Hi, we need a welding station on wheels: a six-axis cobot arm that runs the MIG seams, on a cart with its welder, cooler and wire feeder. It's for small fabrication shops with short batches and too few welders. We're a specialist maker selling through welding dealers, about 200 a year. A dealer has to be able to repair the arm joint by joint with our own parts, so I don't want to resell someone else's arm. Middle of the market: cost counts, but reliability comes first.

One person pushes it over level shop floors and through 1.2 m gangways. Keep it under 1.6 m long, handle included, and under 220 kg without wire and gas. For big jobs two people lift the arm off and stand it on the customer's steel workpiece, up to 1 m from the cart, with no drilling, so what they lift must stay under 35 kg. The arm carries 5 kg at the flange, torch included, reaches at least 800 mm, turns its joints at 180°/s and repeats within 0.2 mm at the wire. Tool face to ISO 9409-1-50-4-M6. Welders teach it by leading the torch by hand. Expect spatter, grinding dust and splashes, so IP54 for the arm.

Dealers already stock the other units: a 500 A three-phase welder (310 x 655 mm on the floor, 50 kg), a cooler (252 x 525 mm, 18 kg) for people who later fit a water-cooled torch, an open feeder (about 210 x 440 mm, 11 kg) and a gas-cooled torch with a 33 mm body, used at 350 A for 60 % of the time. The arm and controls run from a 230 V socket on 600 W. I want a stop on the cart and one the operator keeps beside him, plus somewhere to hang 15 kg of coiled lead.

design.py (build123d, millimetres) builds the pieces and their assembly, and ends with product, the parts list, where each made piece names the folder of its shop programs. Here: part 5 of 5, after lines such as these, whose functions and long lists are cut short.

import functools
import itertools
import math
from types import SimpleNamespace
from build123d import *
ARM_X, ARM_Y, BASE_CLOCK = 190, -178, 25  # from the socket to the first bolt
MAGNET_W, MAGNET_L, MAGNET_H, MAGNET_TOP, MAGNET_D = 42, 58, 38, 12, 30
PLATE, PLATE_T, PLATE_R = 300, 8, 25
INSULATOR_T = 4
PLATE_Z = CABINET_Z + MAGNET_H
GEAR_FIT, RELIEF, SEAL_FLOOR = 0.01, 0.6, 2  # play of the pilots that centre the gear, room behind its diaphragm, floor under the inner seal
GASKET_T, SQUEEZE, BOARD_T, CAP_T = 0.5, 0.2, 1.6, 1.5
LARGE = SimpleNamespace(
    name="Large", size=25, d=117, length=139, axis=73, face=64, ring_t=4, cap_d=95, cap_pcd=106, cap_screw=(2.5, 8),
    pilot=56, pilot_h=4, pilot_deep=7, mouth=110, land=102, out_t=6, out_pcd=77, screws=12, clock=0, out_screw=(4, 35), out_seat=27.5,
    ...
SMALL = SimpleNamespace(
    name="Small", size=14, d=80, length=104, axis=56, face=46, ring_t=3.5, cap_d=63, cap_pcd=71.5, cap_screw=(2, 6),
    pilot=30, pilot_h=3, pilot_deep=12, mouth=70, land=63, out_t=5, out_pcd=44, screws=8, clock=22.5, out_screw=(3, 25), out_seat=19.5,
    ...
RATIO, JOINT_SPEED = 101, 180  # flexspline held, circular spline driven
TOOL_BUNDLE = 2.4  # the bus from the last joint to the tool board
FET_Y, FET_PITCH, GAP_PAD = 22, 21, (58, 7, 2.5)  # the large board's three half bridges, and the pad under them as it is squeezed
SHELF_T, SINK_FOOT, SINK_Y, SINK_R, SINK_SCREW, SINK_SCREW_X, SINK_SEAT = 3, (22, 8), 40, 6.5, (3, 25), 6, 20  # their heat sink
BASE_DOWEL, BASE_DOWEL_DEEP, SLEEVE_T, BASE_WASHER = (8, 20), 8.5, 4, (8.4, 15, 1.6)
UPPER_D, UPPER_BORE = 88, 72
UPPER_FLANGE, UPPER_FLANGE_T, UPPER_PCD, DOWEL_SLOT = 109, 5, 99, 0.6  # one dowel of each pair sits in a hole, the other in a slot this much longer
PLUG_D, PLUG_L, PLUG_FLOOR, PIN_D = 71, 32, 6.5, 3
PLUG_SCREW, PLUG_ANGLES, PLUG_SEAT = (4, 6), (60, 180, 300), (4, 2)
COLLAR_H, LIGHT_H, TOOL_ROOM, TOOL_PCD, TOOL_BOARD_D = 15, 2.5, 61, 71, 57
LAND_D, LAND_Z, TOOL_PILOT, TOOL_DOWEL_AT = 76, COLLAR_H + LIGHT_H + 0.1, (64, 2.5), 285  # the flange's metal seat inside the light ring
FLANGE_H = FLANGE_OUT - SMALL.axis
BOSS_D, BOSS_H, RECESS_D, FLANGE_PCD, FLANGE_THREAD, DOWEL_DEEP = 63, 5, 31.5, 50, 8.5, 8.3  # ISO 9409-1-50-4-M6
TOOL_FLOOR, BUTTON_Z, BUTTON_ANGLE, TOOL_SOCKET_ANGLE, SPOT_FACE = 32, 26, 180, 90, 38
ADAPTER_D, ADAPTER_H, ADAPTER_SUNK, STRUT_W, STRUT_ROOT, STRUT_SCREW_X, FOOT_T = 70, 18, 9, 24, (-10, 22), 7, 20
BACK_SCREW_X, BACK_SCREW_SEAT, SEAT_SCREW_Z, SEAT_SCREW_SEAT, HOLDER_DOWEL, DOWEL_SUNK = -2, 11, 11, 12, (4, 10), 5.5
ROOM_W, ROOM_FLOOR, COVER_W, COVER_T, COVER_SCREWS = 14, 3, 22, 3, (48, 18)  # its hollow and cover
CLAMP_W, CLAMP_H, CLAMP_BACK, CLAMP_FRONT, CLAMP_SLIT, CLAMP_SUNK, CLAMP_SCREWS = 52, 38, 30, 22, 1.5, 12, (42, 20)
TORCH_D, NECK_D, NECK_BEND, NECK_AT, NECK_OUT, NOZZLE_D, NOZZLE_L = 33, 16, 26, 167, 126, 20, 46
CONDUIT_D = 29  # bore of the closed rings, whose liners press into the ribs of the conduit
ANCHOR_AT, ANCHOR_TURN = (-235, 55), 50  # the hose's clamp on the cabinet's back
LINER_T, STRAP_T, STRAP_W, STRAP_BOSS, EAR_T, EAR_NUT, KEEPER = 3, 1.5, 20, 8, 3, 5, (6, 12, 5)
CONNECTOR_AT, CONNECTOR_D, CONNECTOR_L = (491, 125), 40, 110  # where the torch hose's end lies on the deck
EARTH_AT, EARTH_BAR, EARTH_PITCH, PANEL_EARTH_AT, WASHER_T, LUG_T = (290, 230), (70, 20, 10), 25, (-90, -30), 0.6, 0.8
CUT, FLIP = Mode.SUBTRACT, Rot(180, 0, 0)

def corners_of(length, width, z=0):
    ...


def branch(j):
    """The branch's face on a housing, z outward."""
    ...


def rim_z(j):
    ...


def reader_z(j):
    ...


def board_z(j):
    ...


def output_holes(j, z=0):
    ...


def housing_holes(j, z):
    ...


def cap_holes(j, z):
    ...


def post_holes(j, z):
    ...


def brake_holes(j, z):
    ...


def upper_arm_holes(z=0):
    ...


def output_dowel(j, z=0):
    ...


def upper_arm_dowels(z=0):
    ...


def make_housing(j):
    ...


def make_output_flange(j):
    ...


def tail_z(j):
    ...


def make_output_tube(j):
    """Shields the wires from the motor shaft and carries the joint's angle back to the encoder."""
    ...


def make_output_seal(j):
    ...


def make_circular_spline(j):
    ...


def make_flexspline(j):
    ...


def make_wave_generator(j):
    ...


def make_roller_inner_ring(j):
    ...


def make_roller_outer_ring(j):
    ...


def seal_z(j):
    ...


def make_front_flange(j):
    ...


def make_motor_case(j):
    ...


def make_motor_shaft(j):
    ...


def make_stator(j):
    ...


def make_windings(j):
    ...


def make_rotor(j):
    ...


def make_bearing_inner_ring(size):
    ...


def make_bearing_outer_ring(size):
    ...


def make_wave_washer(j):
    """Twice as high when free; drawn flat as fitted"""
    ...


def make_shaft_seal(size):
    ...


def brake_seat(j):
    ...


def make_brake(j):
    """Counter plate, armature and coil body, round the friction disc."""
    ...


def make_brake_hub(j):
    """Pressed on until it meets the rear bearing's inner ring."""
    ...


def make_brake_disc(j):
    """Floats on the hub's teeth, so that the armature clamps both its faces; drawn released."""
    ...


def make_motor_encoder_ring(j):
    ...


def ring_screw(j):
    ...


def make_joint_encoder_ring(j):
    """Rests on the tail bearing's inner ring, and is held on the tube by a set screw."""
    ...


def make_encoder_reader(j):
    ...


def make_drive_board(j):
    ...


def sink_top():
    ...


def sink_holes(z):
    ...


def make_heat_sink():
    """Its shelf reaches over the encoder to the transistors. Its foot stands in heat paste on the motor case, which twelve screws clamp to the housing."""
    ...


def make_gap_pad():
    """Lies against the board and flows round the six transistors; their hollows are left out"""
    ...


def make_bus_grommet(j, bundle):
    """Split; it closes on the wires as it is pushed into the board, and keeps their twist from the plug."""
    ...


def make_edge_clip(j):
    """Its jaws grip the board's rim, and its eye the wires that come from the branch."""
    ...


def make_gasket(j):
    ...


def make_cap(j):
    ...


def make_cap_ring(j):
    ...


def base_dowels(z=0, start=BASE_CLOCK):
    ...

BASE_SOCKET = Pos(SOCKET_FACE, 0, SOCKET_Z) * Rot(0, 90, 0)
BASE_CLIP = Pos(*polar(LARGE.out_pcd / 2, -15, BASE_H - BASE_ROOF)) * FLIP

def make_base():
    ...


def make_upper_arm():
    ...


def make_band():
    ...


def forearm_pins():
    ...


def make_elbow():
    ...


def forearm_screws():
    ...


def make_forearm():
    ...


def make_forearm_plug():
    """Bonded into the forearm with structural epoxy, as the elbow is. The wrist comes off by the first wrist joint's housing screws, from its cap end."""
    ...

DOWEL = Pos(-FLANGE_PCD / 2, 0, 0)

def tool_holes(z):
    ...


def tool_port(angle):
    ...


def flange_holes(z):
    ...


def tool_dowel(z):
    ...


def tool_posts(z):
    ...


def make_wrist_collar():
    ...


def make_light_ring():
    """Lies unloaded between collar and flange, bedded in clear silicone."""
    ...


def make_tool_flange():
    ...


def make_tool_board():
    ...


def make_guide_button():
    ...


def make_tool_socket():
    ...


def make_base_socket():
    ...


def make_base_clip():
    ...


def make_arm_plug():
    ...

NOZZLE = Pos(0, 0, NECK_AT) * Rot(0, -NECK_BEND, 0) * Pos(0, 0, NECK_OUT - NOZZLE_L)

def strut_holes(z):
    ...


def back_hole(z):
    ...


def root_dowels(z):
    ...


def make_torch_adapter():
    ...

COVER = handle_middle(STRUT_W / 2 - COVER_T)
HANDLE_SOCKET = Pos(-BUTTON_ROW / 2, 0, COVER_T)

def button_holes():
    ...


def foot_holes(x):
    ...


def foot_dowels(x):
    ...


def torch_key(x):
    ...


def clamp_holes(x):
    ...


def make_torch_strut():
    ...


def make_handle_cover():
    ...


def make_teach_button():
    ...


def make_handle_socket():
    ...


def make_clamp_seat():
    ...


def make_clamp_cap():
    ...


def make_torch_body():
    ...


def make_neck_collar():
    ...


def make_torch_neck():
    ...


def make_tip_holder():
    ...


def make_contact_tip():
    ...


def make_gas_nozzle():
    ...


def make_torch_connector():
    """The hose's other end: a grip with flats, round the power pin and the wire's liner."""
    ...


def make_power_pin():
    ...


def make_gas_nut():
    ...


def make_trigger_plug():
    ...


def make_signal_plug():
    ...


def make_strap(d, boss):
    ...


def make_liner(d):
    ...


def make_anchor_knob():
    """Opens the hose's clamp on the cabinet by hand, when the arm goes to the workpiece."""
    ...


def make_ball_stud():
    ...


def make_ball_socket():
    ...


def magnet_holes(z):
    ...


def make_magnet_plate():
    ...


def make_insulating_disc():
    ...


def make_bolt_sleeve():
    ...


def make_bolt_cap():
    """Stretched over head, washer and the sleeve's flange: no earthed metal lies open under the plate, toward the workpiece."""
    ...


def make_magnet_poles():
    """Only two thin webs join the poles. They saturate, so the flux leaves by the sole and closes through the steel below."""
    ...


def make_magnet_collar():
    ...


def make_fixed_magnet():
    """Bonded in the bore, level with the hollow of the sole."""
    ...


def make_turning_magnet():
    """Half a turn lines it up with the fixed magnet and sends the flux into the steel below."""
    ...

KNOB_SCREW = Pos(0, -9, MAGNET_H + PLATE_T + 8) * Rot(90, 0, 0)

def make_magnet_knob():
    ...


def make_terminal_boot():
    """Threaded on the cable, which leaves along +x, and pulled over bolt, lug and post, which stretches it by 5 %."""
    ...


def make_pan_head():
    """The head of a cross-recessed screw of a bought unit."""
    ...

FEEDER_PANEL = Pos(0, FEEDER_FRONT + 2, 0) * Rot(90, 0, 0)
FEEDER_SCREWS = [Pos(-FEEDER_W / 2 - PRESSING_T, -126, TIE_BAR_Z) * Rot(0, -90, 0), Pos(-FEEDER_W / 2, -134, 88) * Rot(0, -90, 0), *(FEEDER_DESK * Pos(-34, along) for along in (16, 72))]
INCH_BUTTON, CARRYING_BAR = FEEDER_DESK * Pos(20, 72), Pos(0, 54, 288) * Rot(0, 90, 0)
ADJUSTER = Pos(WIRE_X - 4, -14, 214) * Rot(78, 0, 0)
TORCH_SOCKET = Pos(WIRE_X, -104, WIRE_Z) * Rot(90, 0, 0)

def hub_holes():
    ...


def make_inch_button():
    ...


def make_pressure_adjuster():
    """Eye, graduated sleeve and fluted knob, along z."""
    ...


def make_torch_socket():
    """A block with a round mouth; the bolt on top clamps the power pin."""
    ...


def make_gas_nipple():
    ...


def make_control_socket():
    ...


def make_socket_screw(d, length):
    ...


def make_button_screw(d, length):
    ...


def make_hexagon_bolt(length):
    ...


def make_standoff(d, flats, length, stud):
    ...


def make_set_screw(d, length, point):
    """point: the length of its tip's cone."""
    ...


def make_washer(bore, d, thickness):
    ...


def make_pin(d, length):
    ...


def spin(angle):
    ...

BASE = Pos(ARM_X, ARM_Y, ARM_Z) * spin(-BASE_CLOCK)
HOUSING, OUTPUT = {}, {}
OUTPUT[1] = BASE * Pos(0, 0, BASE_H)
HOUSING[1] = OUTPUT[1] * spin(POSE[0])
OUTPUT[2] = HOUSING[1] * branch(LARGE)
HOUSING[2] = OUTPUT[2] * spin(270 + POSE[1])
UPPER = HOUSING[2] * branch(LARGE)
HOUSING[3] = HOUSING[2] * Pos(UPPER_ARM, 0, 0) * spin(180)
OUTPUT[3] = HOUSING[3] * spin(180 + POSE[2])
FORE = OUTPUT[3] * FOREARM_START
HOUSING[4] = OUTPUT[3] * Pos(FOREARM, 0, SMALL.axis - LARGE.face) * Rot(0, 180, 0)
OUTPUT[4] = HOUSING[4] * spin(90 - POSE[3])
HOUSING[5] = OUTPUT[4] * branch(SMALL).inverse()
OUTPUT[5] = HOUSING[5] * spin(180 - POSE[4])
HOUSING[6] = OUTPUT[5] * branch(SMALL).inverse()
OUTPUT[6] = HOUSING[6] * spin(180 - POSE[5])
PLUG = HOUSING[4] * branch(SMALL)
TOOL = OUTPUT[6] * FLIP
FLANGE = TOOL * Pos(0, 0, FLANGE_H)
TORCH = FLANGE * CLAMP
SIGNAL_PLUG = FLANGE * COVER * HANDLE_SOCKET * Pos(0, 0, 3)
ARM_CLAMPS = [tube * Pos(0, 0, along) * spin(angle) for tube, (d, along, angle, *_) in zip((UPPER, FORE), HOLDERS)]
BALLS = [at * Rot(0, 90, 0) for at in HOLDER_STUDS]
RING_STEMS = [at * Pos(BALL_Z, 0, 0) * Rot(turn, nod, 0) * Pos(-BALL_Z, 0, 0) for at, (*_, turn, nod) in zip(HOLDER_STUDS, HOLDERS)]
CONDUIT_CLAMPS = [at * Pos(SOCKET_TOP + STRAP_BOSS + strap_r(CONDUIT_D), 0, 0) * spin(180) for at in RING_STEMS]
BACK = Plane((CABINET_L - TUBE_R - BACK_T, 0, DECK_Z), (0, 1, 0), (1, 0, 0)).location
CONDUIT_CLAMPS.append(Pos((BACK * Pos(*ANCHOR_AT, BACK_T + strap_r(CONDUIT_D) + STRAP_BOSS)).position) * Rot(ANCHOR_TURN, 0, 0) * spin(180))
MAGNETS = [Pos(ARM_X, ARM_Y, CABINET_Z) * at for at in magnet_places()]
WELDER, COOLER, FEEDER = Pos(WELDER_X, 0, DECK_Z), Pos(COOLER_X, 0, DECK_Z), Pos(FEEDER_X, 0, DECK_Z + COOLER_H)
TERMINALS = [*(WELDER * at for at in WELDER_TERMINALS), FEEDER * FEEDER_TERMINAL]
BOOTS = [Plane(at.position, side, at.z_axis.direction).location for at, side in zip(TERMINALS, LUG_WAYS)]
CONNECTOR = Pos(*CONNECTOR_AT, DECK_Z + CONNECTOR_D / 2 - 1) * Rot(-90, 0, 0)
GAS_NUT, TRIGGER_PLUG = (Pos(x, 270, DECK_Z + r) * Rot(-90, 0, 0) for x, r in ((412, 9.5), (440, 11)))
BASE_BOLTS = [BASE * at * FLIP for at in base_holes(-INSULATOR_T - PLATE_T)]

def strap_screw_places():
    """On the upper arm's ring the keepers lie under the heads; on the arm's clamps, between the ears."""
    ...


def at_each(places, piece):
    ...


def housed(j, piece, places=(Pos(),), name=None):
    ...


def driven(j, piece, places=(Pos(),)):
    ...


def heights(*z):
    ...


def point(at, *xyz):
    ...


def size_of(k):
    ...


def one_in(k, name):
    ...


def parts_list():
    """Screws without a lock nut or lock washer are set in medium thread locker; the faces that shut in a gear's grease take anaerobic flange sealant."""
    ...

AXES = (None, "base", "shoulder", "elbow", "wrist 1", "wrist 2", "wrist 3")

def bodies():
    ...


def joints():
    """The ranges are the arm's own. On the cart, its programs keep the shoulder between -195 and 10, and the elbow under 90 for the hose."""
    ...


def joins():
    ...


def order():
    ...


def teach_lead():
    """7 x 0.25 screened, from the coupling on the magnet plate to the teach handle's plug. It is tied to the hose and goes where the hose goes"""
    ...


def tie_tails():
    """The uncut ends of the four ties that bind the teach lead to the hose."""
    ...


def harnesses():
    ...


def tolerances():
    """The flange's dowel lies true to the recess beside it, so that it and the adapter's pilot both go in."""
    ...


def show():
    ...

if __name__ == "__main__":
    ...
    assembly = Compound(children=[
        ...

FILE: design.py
        FEEDER * ADJUSTER * make_pressure_adjuster(),  # Pressure adjuster-1
        FEEDER * TORCH_SOCKET * make_torch_socket(),  # Torch socket-1
        FEEDER * FEEDER_PANEL * Pos(-57, 84) * make_gas_nipple(),  # Gas nipple-1
        FEEDER * FEEDER_PANEL * Pos(-14, 80) * make_control_socket(),  # Control socket-1
        *at_each([FEEDER * at for at in FEEDER_SCREWS], make_pan_head()),  # Feeder screw
        FEEDER * INCH_BUTTON * make_inch_button(),  # Inch button-1
        FEEDER * CARRYING_BAR * Pos(0, 0, -44) * make_washer(22, 24, 88),  # Carrying sleeve-1
        *at_each([FEEDER * at for at in hub_holes()], make_hexagon_bolt(12)),  # Hub bolt
        *at_each([at * Pos(0, 0, LUG_T) for at in TERMINALS], make_hexagon_bolt(12)),  # Terminal bolt
        *at_each(BOOTS, make_terminal_boot()),  # Terminal boot
        CONNECTOR * make_torch_connector(),  # Torch connector-1
        CONNECTOR * Pos(0, 0, CONNECTOR_L) * make_power_pin(),  # Power pin-1
        GAS_NUT * make_gas_nut(),  # Gas nut-1
        TRIGGER_PLUG * make_trigger_plug(),  # Trigger plug-1

        *at_each(MAGNETS, make_magnet_poles()),  # Magnet poles
        *at_each(MAGNETS, make_fixed_magnet()),  # Fixed magnet
        *at_each(MAGNETS, make_magnet_collar()),  # Magnet collar
        *at_each(MAGNETS, make_turning_magnet()),  # Turning magnet
        *at_each(MAGNETS, make_magnet_knob()),  # Magnet knob
        *at_each([foot * KNOB_SCREW for foot in MAGNETS], make_set_screw(4, 4, 0.5)),  # Knob screw
        *at_each([foot * at for foot in MAGNETS for at in magnet_holes(MAGNET_H + PLATE_T)], make_socket_screw(5, 30)),  # Magnet screw
        Pos(ARM_X, ARM_Y, PLATE_Z) * make_magnet_plate(),  # Magnet plate-1
        BASE * Pos(0, 0, -INSULATOR_T) * make_insulating_disc(),  # Insulating disc-1
        *at_each(BASE_BOLTS, make_bolt_sleeve()),  # Bolt sleeve
        *at_each([at * Pos(0, 0, SLEEVE_T) for at in BASE_BOLTS], make_washer(*BASE_WASHER)),  # Base washer
        *at_each([at * Pos(0, 0, SLEEVE_T + BASE_WASHER[2]) for at in BASE_BOLTS], make_socket_screw(8, 35)),  # Base bolt
        *at_each(BASE_BOLTS, make_bolt_cap()),  # Bolt cap
        *at_each([BASE * at for at in base_dowels(-INSULATOR_T - PLATE_T)], make_pin(*BASE_DOWEL)),  # Base dowel

        BASE * make_base(),  # Base-1
        BASE * BASE_SOCKET * make_base_socket(),  # Base socket-1
        BASE * BASE_SOCKET * make_arm_plug(),  # Arm plug-1
        BASE * BASE_CLIP * make_base_clip(),  # Base clip-1
        UPPER * make_upper_arm(),  # Upper arm-1
        *at_each([HOUSING[k] * branch(LARGE) * at for k in (2, 3) for at in upper_arm_holes(UPPER_FLANGE_T)], make_socket_screw(4, 12)),  # Upper arm screw
        *at_each([HOUSING[k] * branch(LARGE) * at for k in (2, 3) for at in upper_arm_dowels(-LARGE.dowel[1] / 2)], make_pin(*LARGE.dowel)),  # Upper arm dowel
        *at_each([HOUSING[k] * branch(LARGE) for k in (2, 3)], make_band()),  # Band
        OUTPUT[3] * make_elbow(),  # Elbow-1
        FORE * make_forearm(),  # Forearm-1
        PLUG * make_forearm_plug(),  # Forearm plug-1
        *at_each([PLUG * at for at in output_holes(SMALL, PLUG_FLOOR)], make_socket_screw(3, 12)),  # Forearm screw
        *at_each([FORE * at * Pos(0, 0, -8.2) for at in forearm_pins()], make_pin(PIN_D, 8)),  # Forearm pin
        PLUG * output_dowel(SMALL, -SMALL.dowel[1] / 2)[0] * make_pin(*SMALL.dowel),  # Plug dowel-1
        *at_each([FORE * at * Pos(0, 0, -0.05) for at in forearm_screws()], make_set_screw(*PLUG_SCREW, 1.8)),  # Plug screw

        *housed(LARGE, make_housing(LARGE)),  # Large housing
        *driven(LARGE, make_output_flange(LARGE)),  # Large output flange
        *driven(LARGE, make_output_tube(LARGE)),  # Large output tube
        *driven(LARGE, make_output_seal(LARGE)),  # Large output seal
        *driven(LARGE, make_circular_spline(LARGE)),  # Large circular spline
        *driven(LARGE, make_roller_inner_ring(LARGE)),  # Large roller inner ring
        *housed(LARGE, make_roller_outer_ring(LARGE)),  # Large roller outer ring
        *driven(LARGE, make_socket_screw(*LARGE.out_screw), output_holes(LARGE, LARGE.out_seat)),  # Large output screw
        *housed(LARGE, make_flexspline(LARGE)),  # Large flexspline
        *housed(LARGE, make_wave_generator(LARGE)),  # Large wave generator
        *housed(LARGE, make_front_flange(LARGE)),  # Large front flange
        *housed(LARGE, make_shaft_seal(LARGE.seal), heights(seal_z(LARGE))),  # Large shaft seal
        *driven(LARGE, make_shaft_seal(LARGE.inner_seal), heights(SEAL_FLOOR)),  # Large inner seal
        *driven(LARGE, make_pin(*LARGE.dowel), output_dowel(LARGE, -LARGE.dowel[1] / 2)),  # Large output dowel

        *housed(LARGE, make_bearing_inner_ring(LARGE.bearing), heights(LARGE.spigot - LARGE.bearing[2], LARGE.floor[0])),  # Large bearing inner ring
        *housed(LARGE, make_bearing_outer_ring(LARGE.bearing), heights(LARGE.spigot - LARGE.bearing[2], LARGE.floor[0])),  # Large bearing outer ring
        *housed(LARGE, make_wave_washer(LARGE), heights(LARGE.floor[0] + LARGE.bearing[2])),  # Large wave washer
        *housed(LARGE, make_motor_case(LARGE)),  # Large motor case
        *housed(LARGE, make_socket_screw(*LARGE.screw), housing_holes(LARGE, LARGE.ledge[1])),  # Large housing screw
        *housed(LARGE, make_stator(LARGE)),  # Large stator
        *housed(LARGE, make_windings(LARGE)),  # Large windings
        *housed(LARGE, make_rotor(LARGE)),  # Large rotor
        *housed(LARGE, make_motor_shaft(LARGE)),  # Large motor shaft
        *driven(LARGE, make_bearing_inner_ring(LARGE.tail), heights(tail_z(LARGE))),  # Large tail inner ring
        *housed(LARGE, make_bearing_outer_ring(LARGE.tail), heights(tail_z(LARGE))),  # Large tail outer ring
        *housed(LARGE, make_brake_hub(LARGE), name="brake hub"),  # Large brake hub
        *housed(LARGE, make_brake(LARGE), name="brake"),  # Large brake
        *housed(LARGE, make_brake_disc(LARGE), name="brake disc"),  # Large brake disc
        HOUSING[1] * make_brake_hub(LARGE),  # Base brake hub-1
        HOUSING[1] * make_brake(LARGE),  # Base brake-1
        HOUSING[1] * make_brake_disc(LARGE),  # Base brake disc-1
        *housed(LARGE, make_socket_screw(*LARGE.brake_screw), brake_holes(LARGE, brake_seat(LARGE))),  # Large brake screw
        *housed(LARGE, make_motor_encoder_ring(LARGE)),  # Large motor encoder ring
        *driven(LARGE, make_joint_encoder_ring(LARGE)),  # Large joint encoder ring
        *driven(LARGE, make_set_screw(2, 3, 0.25), [ring_screw(LARGE)]),  # Large ring screw
        *housed(LARGE, make_standoff(*LARGE.post), post_holes(LARGE, LARGE.floor[1])),  # Large reader standoff
        *housed(LARGE, make_encoder_reader(LARGE)),  # Large encoder reader
        *housed(LARGE, make_standoff(*LARGE.spacer), post_holes(LARGE, reader_z(LARGE) + BOARD_T)),  # Large board standoff
        *housed(LARGE, make_drive_board(LARGE), heights(board_z(LARGE))),  # Large drive board
        *housed(LARGE, make_socket_screw(*LARGE.board_screw), post_holes(LARGE, board_z(LARGE) + BOARD_T)),  # Large board screw
        *housed(LARGE, make_bus_grommet(LARGE, LARGE.bundle), heights(board_z(LARGE)), "bus grommet"),  # Large bus grommet
        HOUSING[3] * Pos(0, 0, board_z(LARGE)) * make_bus_grommet(LARGE, SMALL.bundle),  # Elbow bus grommet-1
        *housed(LARGE, make_heat_sink()),  # Large heat sink
        *housed(LARGE, make_socket_screw(*SINK_SCREW), sink_holes(LARGE.floor[1] + SINK_SEAT)),  # Large sink screw
        *housed(LARGE, make_gap_pad(), [Pos(0, FET_Y, sink_top())]),  # Large gap pad
        *housed(LARGE, make_edge_clip(LARGE), heights(board_z(LARGE))),  # Large edge clip
        *housed(LARGE, make_gasket(LARGE), heights(rim_z(LARGE))),  # Large gasket
        *housed(LARGE, make_cap(LARGE), heights(LARGE.length - LARGE.ring_t)),  # Large cap
        *housed(LARGE, make_cap_ring(LARGE), heights(LARGE.length - LARGE.ring_t)),  # Large cap ring
        *housed(LARGE, make_socket_screw(*LARGE.cap_screw), cap_holes(LARGE, LARGE.length - LARGE.cap_screw[0])),  # Large cap screw

        *housed(SMALL, make_housing(SMALL)),  # Small housing
        *driven(SMALL, make_output_flange(SMALL)),  # Small output flange
        *driven(SMALL, make_output_tube(SMALL)),  # Small output tube
        *driven(SMALL, make_output_seal(SMALL)),  # Small output seal
        *driven(SMALL, make_circular_spline(SMALL)),  # Small circular spline
        *driven(SMALL, make_roller_inner_ring(SMALL)),  # Small roller inner ring
        *housed(SMALL, make_roller_outer_ring(SMALL)),  # Small roller outer ring
        *driven(SMALL, make_socket_screw(*SMALL.out_screw), output_holes(SMALL, SMALL.out_seat)),  # Small output screw
        *housed(SMALL, make_flexspline(SMALL)),  # Small flexspline
        *housed(SMALL, make_wave_generator(SMALL)),  # Small wave generator
        *housed(SMALL, make_front_flange(SMALL)),  # Small front flange
        *housed(SMALL, make_shaft_seal(SMALL.seal), heights(seal_z(SMALL))),  # Small shaft seal
        *driven(SMALL, make_shaft_seal(SMALL.inner_seal), heights(SEAL_FLOOR)),  # Small inner seal
        *driven(SMALL, make_pin(*SMALL.dowel), output_dowel(SMALL, -SMALL.dowel[1] / 2)),  # Small output dowel
        *housed(SMALL, make_bearing_inner_ring(SMALL.bearing), heights(SMALL.spigot - SMALL.bearing[2], SMALL.floor[0])),  # Small bearing inner ring
        *housed(SMALL, make_bearing_outer_ring(SMALL.bearing), heights(SMALL.spigot - SMALL.bearing[2], SMALL.floor[0])),  # Small bearing outer ring
        *housed(SMALL, make_wave_washer(SMALL), heights(SMALL.floor[0] + SMALL.bearing[2])),  # Small wave washer
        *housed(SMALL, make_motor_case(SMALL)),  # Small motor case
        *housed(SMALL, make_socket_screw(*SMALL.screw), housing_holes(SMALL, SMALL.ledge[1])),  # Small housing screw
        *housed(SMALL, make_stator(SMALL)),  # Small stator
        *housed(SMALL, make_windings(SMALL)),  # Small windings
        *housed(SMALL, make_rotor(SMALL)),  # Small rotor
        *housed(SMALL, make_motor_shaft(SMALL)),  # Small motor shaft
        *driven(SMALL, make_bearing_inner_ring(SMALL.tail), heights(tail_z(SMALL))),  # Small tail inner ring
        *housed(SMALL, make_bearing_outer_ring(SMALL.tail), heights(tail_z(SMALL))),  # Small tail outer ring
        *housed(SMALL, make_brake_hub(SMALL)),  # Small brake hub
        *housed(SMALL, make_brake(SMALL)),  # Small brake
        *housed(SMALL, make_brake_disc(SMALL)),  # Small brake disc
        *housed(SMALL, make_socket_screw(*SMALL.brake_screw), brake_holes(SMALL, brake_seat(SMALL))),  # Small brake screw
        *housed(SMALL, make_motor_encoder_ring(SMALL)),  # Small motor encoder ring
        *driven(SMALL, make_joint_encoder_ring(SMALL)),  # Small joint encoder ring
        *driven(SMALL, make_set_screw(2, 3, 0.25), [ring_screw(SMALL)]),  # Small ring screw
        *housed(SMALL, make_standoff(*SMALL.post), post_holes(SMALL, SMALL.floor[1])),  # Small reader standoff
        *housed(SMALL, make_encoder_reader(SMALL)),  # Small encoder reader
        *housed(SMALL, make_standoff(*SMALL.spacer), post_holes(SMALL, reader_z(SMALL) + BOARD_T)),  # Small board standoff
        *housed(SMALL, make_drive_board(SMALL), heights(board_z(SMALL))),  # Small drive board
        *housed(SMALL, make_socket_screw(*SMALL.board_screw), post_holes(SMALL, board_z(SMALL) + BOARD_T)),  # Small board screw
        *housed(SMALL, make_bus_grommet(SMALL, SMALL.bundle), heights(board_z(SMALL)), "bus grommet"),  # Small bus grommet
        HOUSING[6] * Pos(0, 0, board_z(SMALL)) * make_bus_grommet(SMALL, TOOL_BUNDLE),  # Wrist 3 bus grommet-1
        *housed(SMALL, make_edge_clip(SMALL), heights(board_z(SMALL))),  # Small edge clip
        *housed(SMALL, make_gasket(SMALL), heights(rim_z(SMALL))),  # Small gasket
        *housed(SMALL, make_cap(SMALL), heights(SMALL.length - SMALL.ring_t)),  # Small cap
        *housed(SMALL, make_cap_ring(SMALL), heights(SMALL.length - SMALL.ring_t)),  # Small cap ring
        *housed(SMALL, make_socket_screw(*SMALL.cap_screw), cap_holes(SMALL, SMALL.length - SMALL.cap_screw[0])),  # Small cap screw

        TOOL * make_wrist_collar(),  # Wrist collar-1
        TOOL * Pos(0, 0, COLLAR_H) * make_light_ring(),  # Light ring-1
        TOOL * make_tool_flange(),  # Tool flange-1
        *at_each([TOOL * at for at in tool_holes(FLANGE_H - BOSS_H - 4.5)], make_socket_screw(3, 25)),  # Tool flange screw
        TOOL * tool_dowel(LAND_Z - SMALL.dowel[1] / 2)[0] * make_pin(*SMALL.dowel),  # Tool flange dowel-1
        *at_each([TOOL * at for at in tool_posts(COLLAR_H - SMALL.spacer[2])], make_standoff(*SMALL.spacer)),  # Tool board standoff
        TOOL * Pos(0, 0, COLLAR_H) * make_tool_board(),  # Tool board-1
        TOOL * Pos(0, 0, COLLAR_H) * make_bus_grommet(SMALL, TOOL_BUNDLE),  # Tool grommet-1
        *at_each([TOOL * at for at in tool_posts(COLLAR_H + BOARD_T)], make_socket_screw(*SMALL.board_screw)),  # Tool board screw
        TOOL * tool_port(BUTTON_ANGLE) * make_guide_button(),  # Guide button-1
        TOOL * tool_port(TOOL_SOCKET_ANGLE) * make_tool_socket(),  # Tool socket-1

        FLANGE * make_torch_adapter(),  # Torch adapter-1
        FLANGE * DOWEL * Pos(0, 0, -8) * make_pin(6, 16),  # Adapter dowel-1
        *at_each([FLANGE * at for at in flange_holes(ADAPTER_H - ADAPTER_SUNK)], make_socket_screw(6, 16)),  # Adapter screw
        FLANGE * make_torch_strut(),  # Torch strut-1
        *at_each([FLANGE * at * FLIP for at in strut_holes(8)], make_socket_screw(5, 20)),  # Strut screw
        FLANGE * back_hole(ADAPTER_H + BACK_SCREW_SEAT)[0] * make_socket_screw(4, 20),  # Strut back screw-1
        *at_each([FLANGE * at for at in root_dowels(ADAPTER_H - 5)] + [TORCH * at for at in foot_dowels(5 - CLAMP_BACK) + torch_key(-5 - TORCH_D / 2)], make_pin(*HOLDER_DOWEL)),  # Holder dowel
        *at_each([FLANGE * at for at in button_holes()], make_teach_button()),  # Teach button
        FLANGE * COVER * make_handle_cover(),  # Handle cover-1
        FLANGE * COVER * HANDLE_SOCKET * make_handle_socket(),  # Handle socket-1
        *at_each([FLANGE * COVER * at for at in corners_of(*COVER_SCREWS, COVER_T)], make_socket_screw(2, 6)),  # Cover screw
        TORCH * make_clamp_seat(),  # Clamp seat-1
        *at_each([TORCH * at for at in foot_holes(-CLAMP_BACK - SEAT_SCREW_SEAT)], make_socket_screw(5, 20)),  # Seat screw
        TORCH * make_clamp_cap(),  # Clamp cap-1
        *at_each([TORCH * at for at in clamp_holes(CLAMP_SUNK - CLAMP_BACK)], make_socket_screw(4, 25)),  # Clamp screw
        TORCH * make_torch_body(),  # Torch body-1
        TORCH * make_neck_collar(),  # Neck collar-1
        TORCH * make_torch_neck(),  # Torch neck-1
        TORCH * NOZZLE * make_tip_holder(),  # Tip holder-1
        TORCH * NOZZLE * make_contact_tip(),  # Contact tip-1
        TORCH * NOZZLE * make_gas_nozzle(),  # Gas nozzle-1
        SIGNAL_PLUG * make_signal_plug(),  # Signal plug-1

        ARM_CLAMPS[0] * make_strap(UPPER_D, True),  # Upper arm saddle-1
        ARM_CLAMPS[0] * spin(180) * make_strap(UPPER_D, False),  # Upper arm strap-1
        *at_each([ARM_CLAMPS[0] * spin(a) for a in (0, 180)], make_liner(UPPER_D)),  # Upper arm liner
        ARM_CLAMPS[1] * make_strap(SMALL.d, True),  # Forearm saddle-1
        ARM_CLAMPS[1] * spin(180) * make_strap(SMALL.d, False),  # Forearm strap-1
        *at_each([ARM_CLAMPS[1] * spin(a) for a in (0, 180)], make_liner(SMALL.d)),  # Forearm liner
        *at_each(CONDUIT_CLAMPS, make_strap(CONDUIT_D, True)),  # Conduit saddle
        *at_each([at * spin(180) for at in CONDUIT_CLAMPS], make_strap(CONDUIT_D, False)),  # Conduit strap
        *at_each([at * spin(a) for at in CONDUIT_CLAMPS for a in (0, 180)], make_liner(CONDUIT_D)),  # Conduit liner
        *at_each(strap_screw_places()[:-2], make_button_screw(6, 20)),  # Strap screw
        *at_each(strap_screw_places()[-2:], make_anchor_knob()),  # Anchor knob
        *at_each([at * Pos(0, 0, -KEEPER[2] - EAR_T * (n < 4)) for n, at in enumerate(strap_screw_places()[:6])], make_washer(*KEEPER)),  # Screw keeper
        *at_each(BALLS, make_ball_stud()),  # Ball stud
        *at_each([at * Rot(0, 90, 0) for at in RING_STEMS], make_ball_socket()),  # Ball socket
        BACK * Pos(*ANCHOR_AT) * FLIP * make_hexagon_bolt(12),  # Anchor bolt-1
    ])

    product = {
        "name": "Cart-mounted cobot welding station",
        "yearly": 200,
        "pieces": parts_list(),
        "bodies": bodies(),
        "joins": joins(),
        "joints": joints(),
        "couples": [{"follows": f"{AXES[k]} rotor", "drive": AXES[k], "ratio": RATIO if k == 3 else -RATIO, "unit": True,
                     "between": [one_in(k, "wave generator"), one_in(k, "flexspline" if k < 3 else "circular spline")]} for k in HOUSING],
        "drives": [{"joint": AXES[k], "by": [one_in(k, "stator"), one_in(k, "rotor")], "rated": size_of(k).rated, "peak": size_of(k).peak,
                    "speed": JOINT_SPEED, "brake": True} for k in HOUSING],
        "tools": [{"on": "Tool flange-1", "at": point(FLANGE), "payload_kg": 5}],
        # 230 V, 3 A: mains cable, isolator, fused controller. Earth: mains, controller and switch panel each have a screw on the earth bar; the arm has a core of its cable.
        # 48 V from the controller, fused at 10 A: screened arm cable, base socket, then on AWG16 from drive board to drive board beside the CAN pair. The elbow's board hands
        # it on through a 3 A fuse to the wrist's three boards and the tool board, where 120 ohms end the pair.
        # Braking energy, 350 W at most, goes back to the controller's chopper, which lies on the arm's side of the stop relay; each board has a suppressor diode.
        # Each drive board makes 12 V for its gates and 3.3 V, and reads all three phase currents both ways. J3 feeds the motor (10 A without end and 13 A peak on MR30 plugs
        # of 15 A; 1.5 and 2.9 A on XH plugs of 3 A), J4 lifts the brake through a 0.5 A fuse, J5 reads both encoder rings.
        # The large boards' DC link is three hybrid polymer cans of 4.6 A ripple each and six ceramics, for 6 A at most. Their six 4 mOhm transistors lose 3 W at 10 A, which goes
        # through gap pad, heat sink and motor case to the housing. A thermistor over them lowers the current from 100 C, and the winding's, on J7, stops the joint at 120 C.
        # The tool board makes 24 V, 1.5 A for the tool socket, fused at 2 A, and for the light ring, and reads the guide button.
        # The teach handle's six buttons reach the controller's 24 V inputs by the teach lead, its coupling on the magnet plate and its extension.
        # Two stop buttons, in the far panel and in the button box, have two channels each: weld enable drops at once, the drives ramp down, and after 0.5 s at most the relay
        # cuts the 48 V and the brakes close. The magnets' friction holds 83 N m about the base's axis at the least. On them the controller limits the base's current
        # to 5 A, 60 N m, in ramps and against a snag. Without power its brake gives 0.8 x 101 = 81 N m; the rotor's own inertia takes 29 % of that, so 58 reach the feet
        # with the arm stretched and 5 kg on it. That brake still holds the stretched arm on a workpiece that leans 30 degrees.
        # The welder has its own 380 V supply and breaker, and feeds the wire feeder and the cooler.
        # Weld current, 350 A at most: welder, weld cable, feeder, power pin, torch hose, contact tip, workpiece, work lead. Gas: gas hose, the feeder's valve, gas nut, torch hose, nozzle.
        # Rubber boots cover the three bolted lugs.
        # The station is drawn as it is delivered, with the torch hose unplugged on the deck. Wire spool and gas cylinder are added at the job.
        # To set the arm on the workpiece, both hanks come off their hooks and the hose out of its clamp. The hose, 2.5 m from the feeder to the upper arm, then sets how far it goes.
        # The cooler's ports are capped: it serves only a water-cooled torch.
        "harnesses": harnesses(),
        "cables": [teach_lead(), *tie_tails()],
        "tolerances": tolerances(),
        "order": order(),
        "show": show(),
        "spec": {"grams": 190000,  # an estimate: arm 21 kg, cart 76, welder 50, cooler 18, feeder 11, controller, magnetic base and torch 14
                 "volts": 230, "watts": 600, "mates": [["Tool flange-1", "PCD 50"], ["Base-1", "PCD 132"]]},
    }
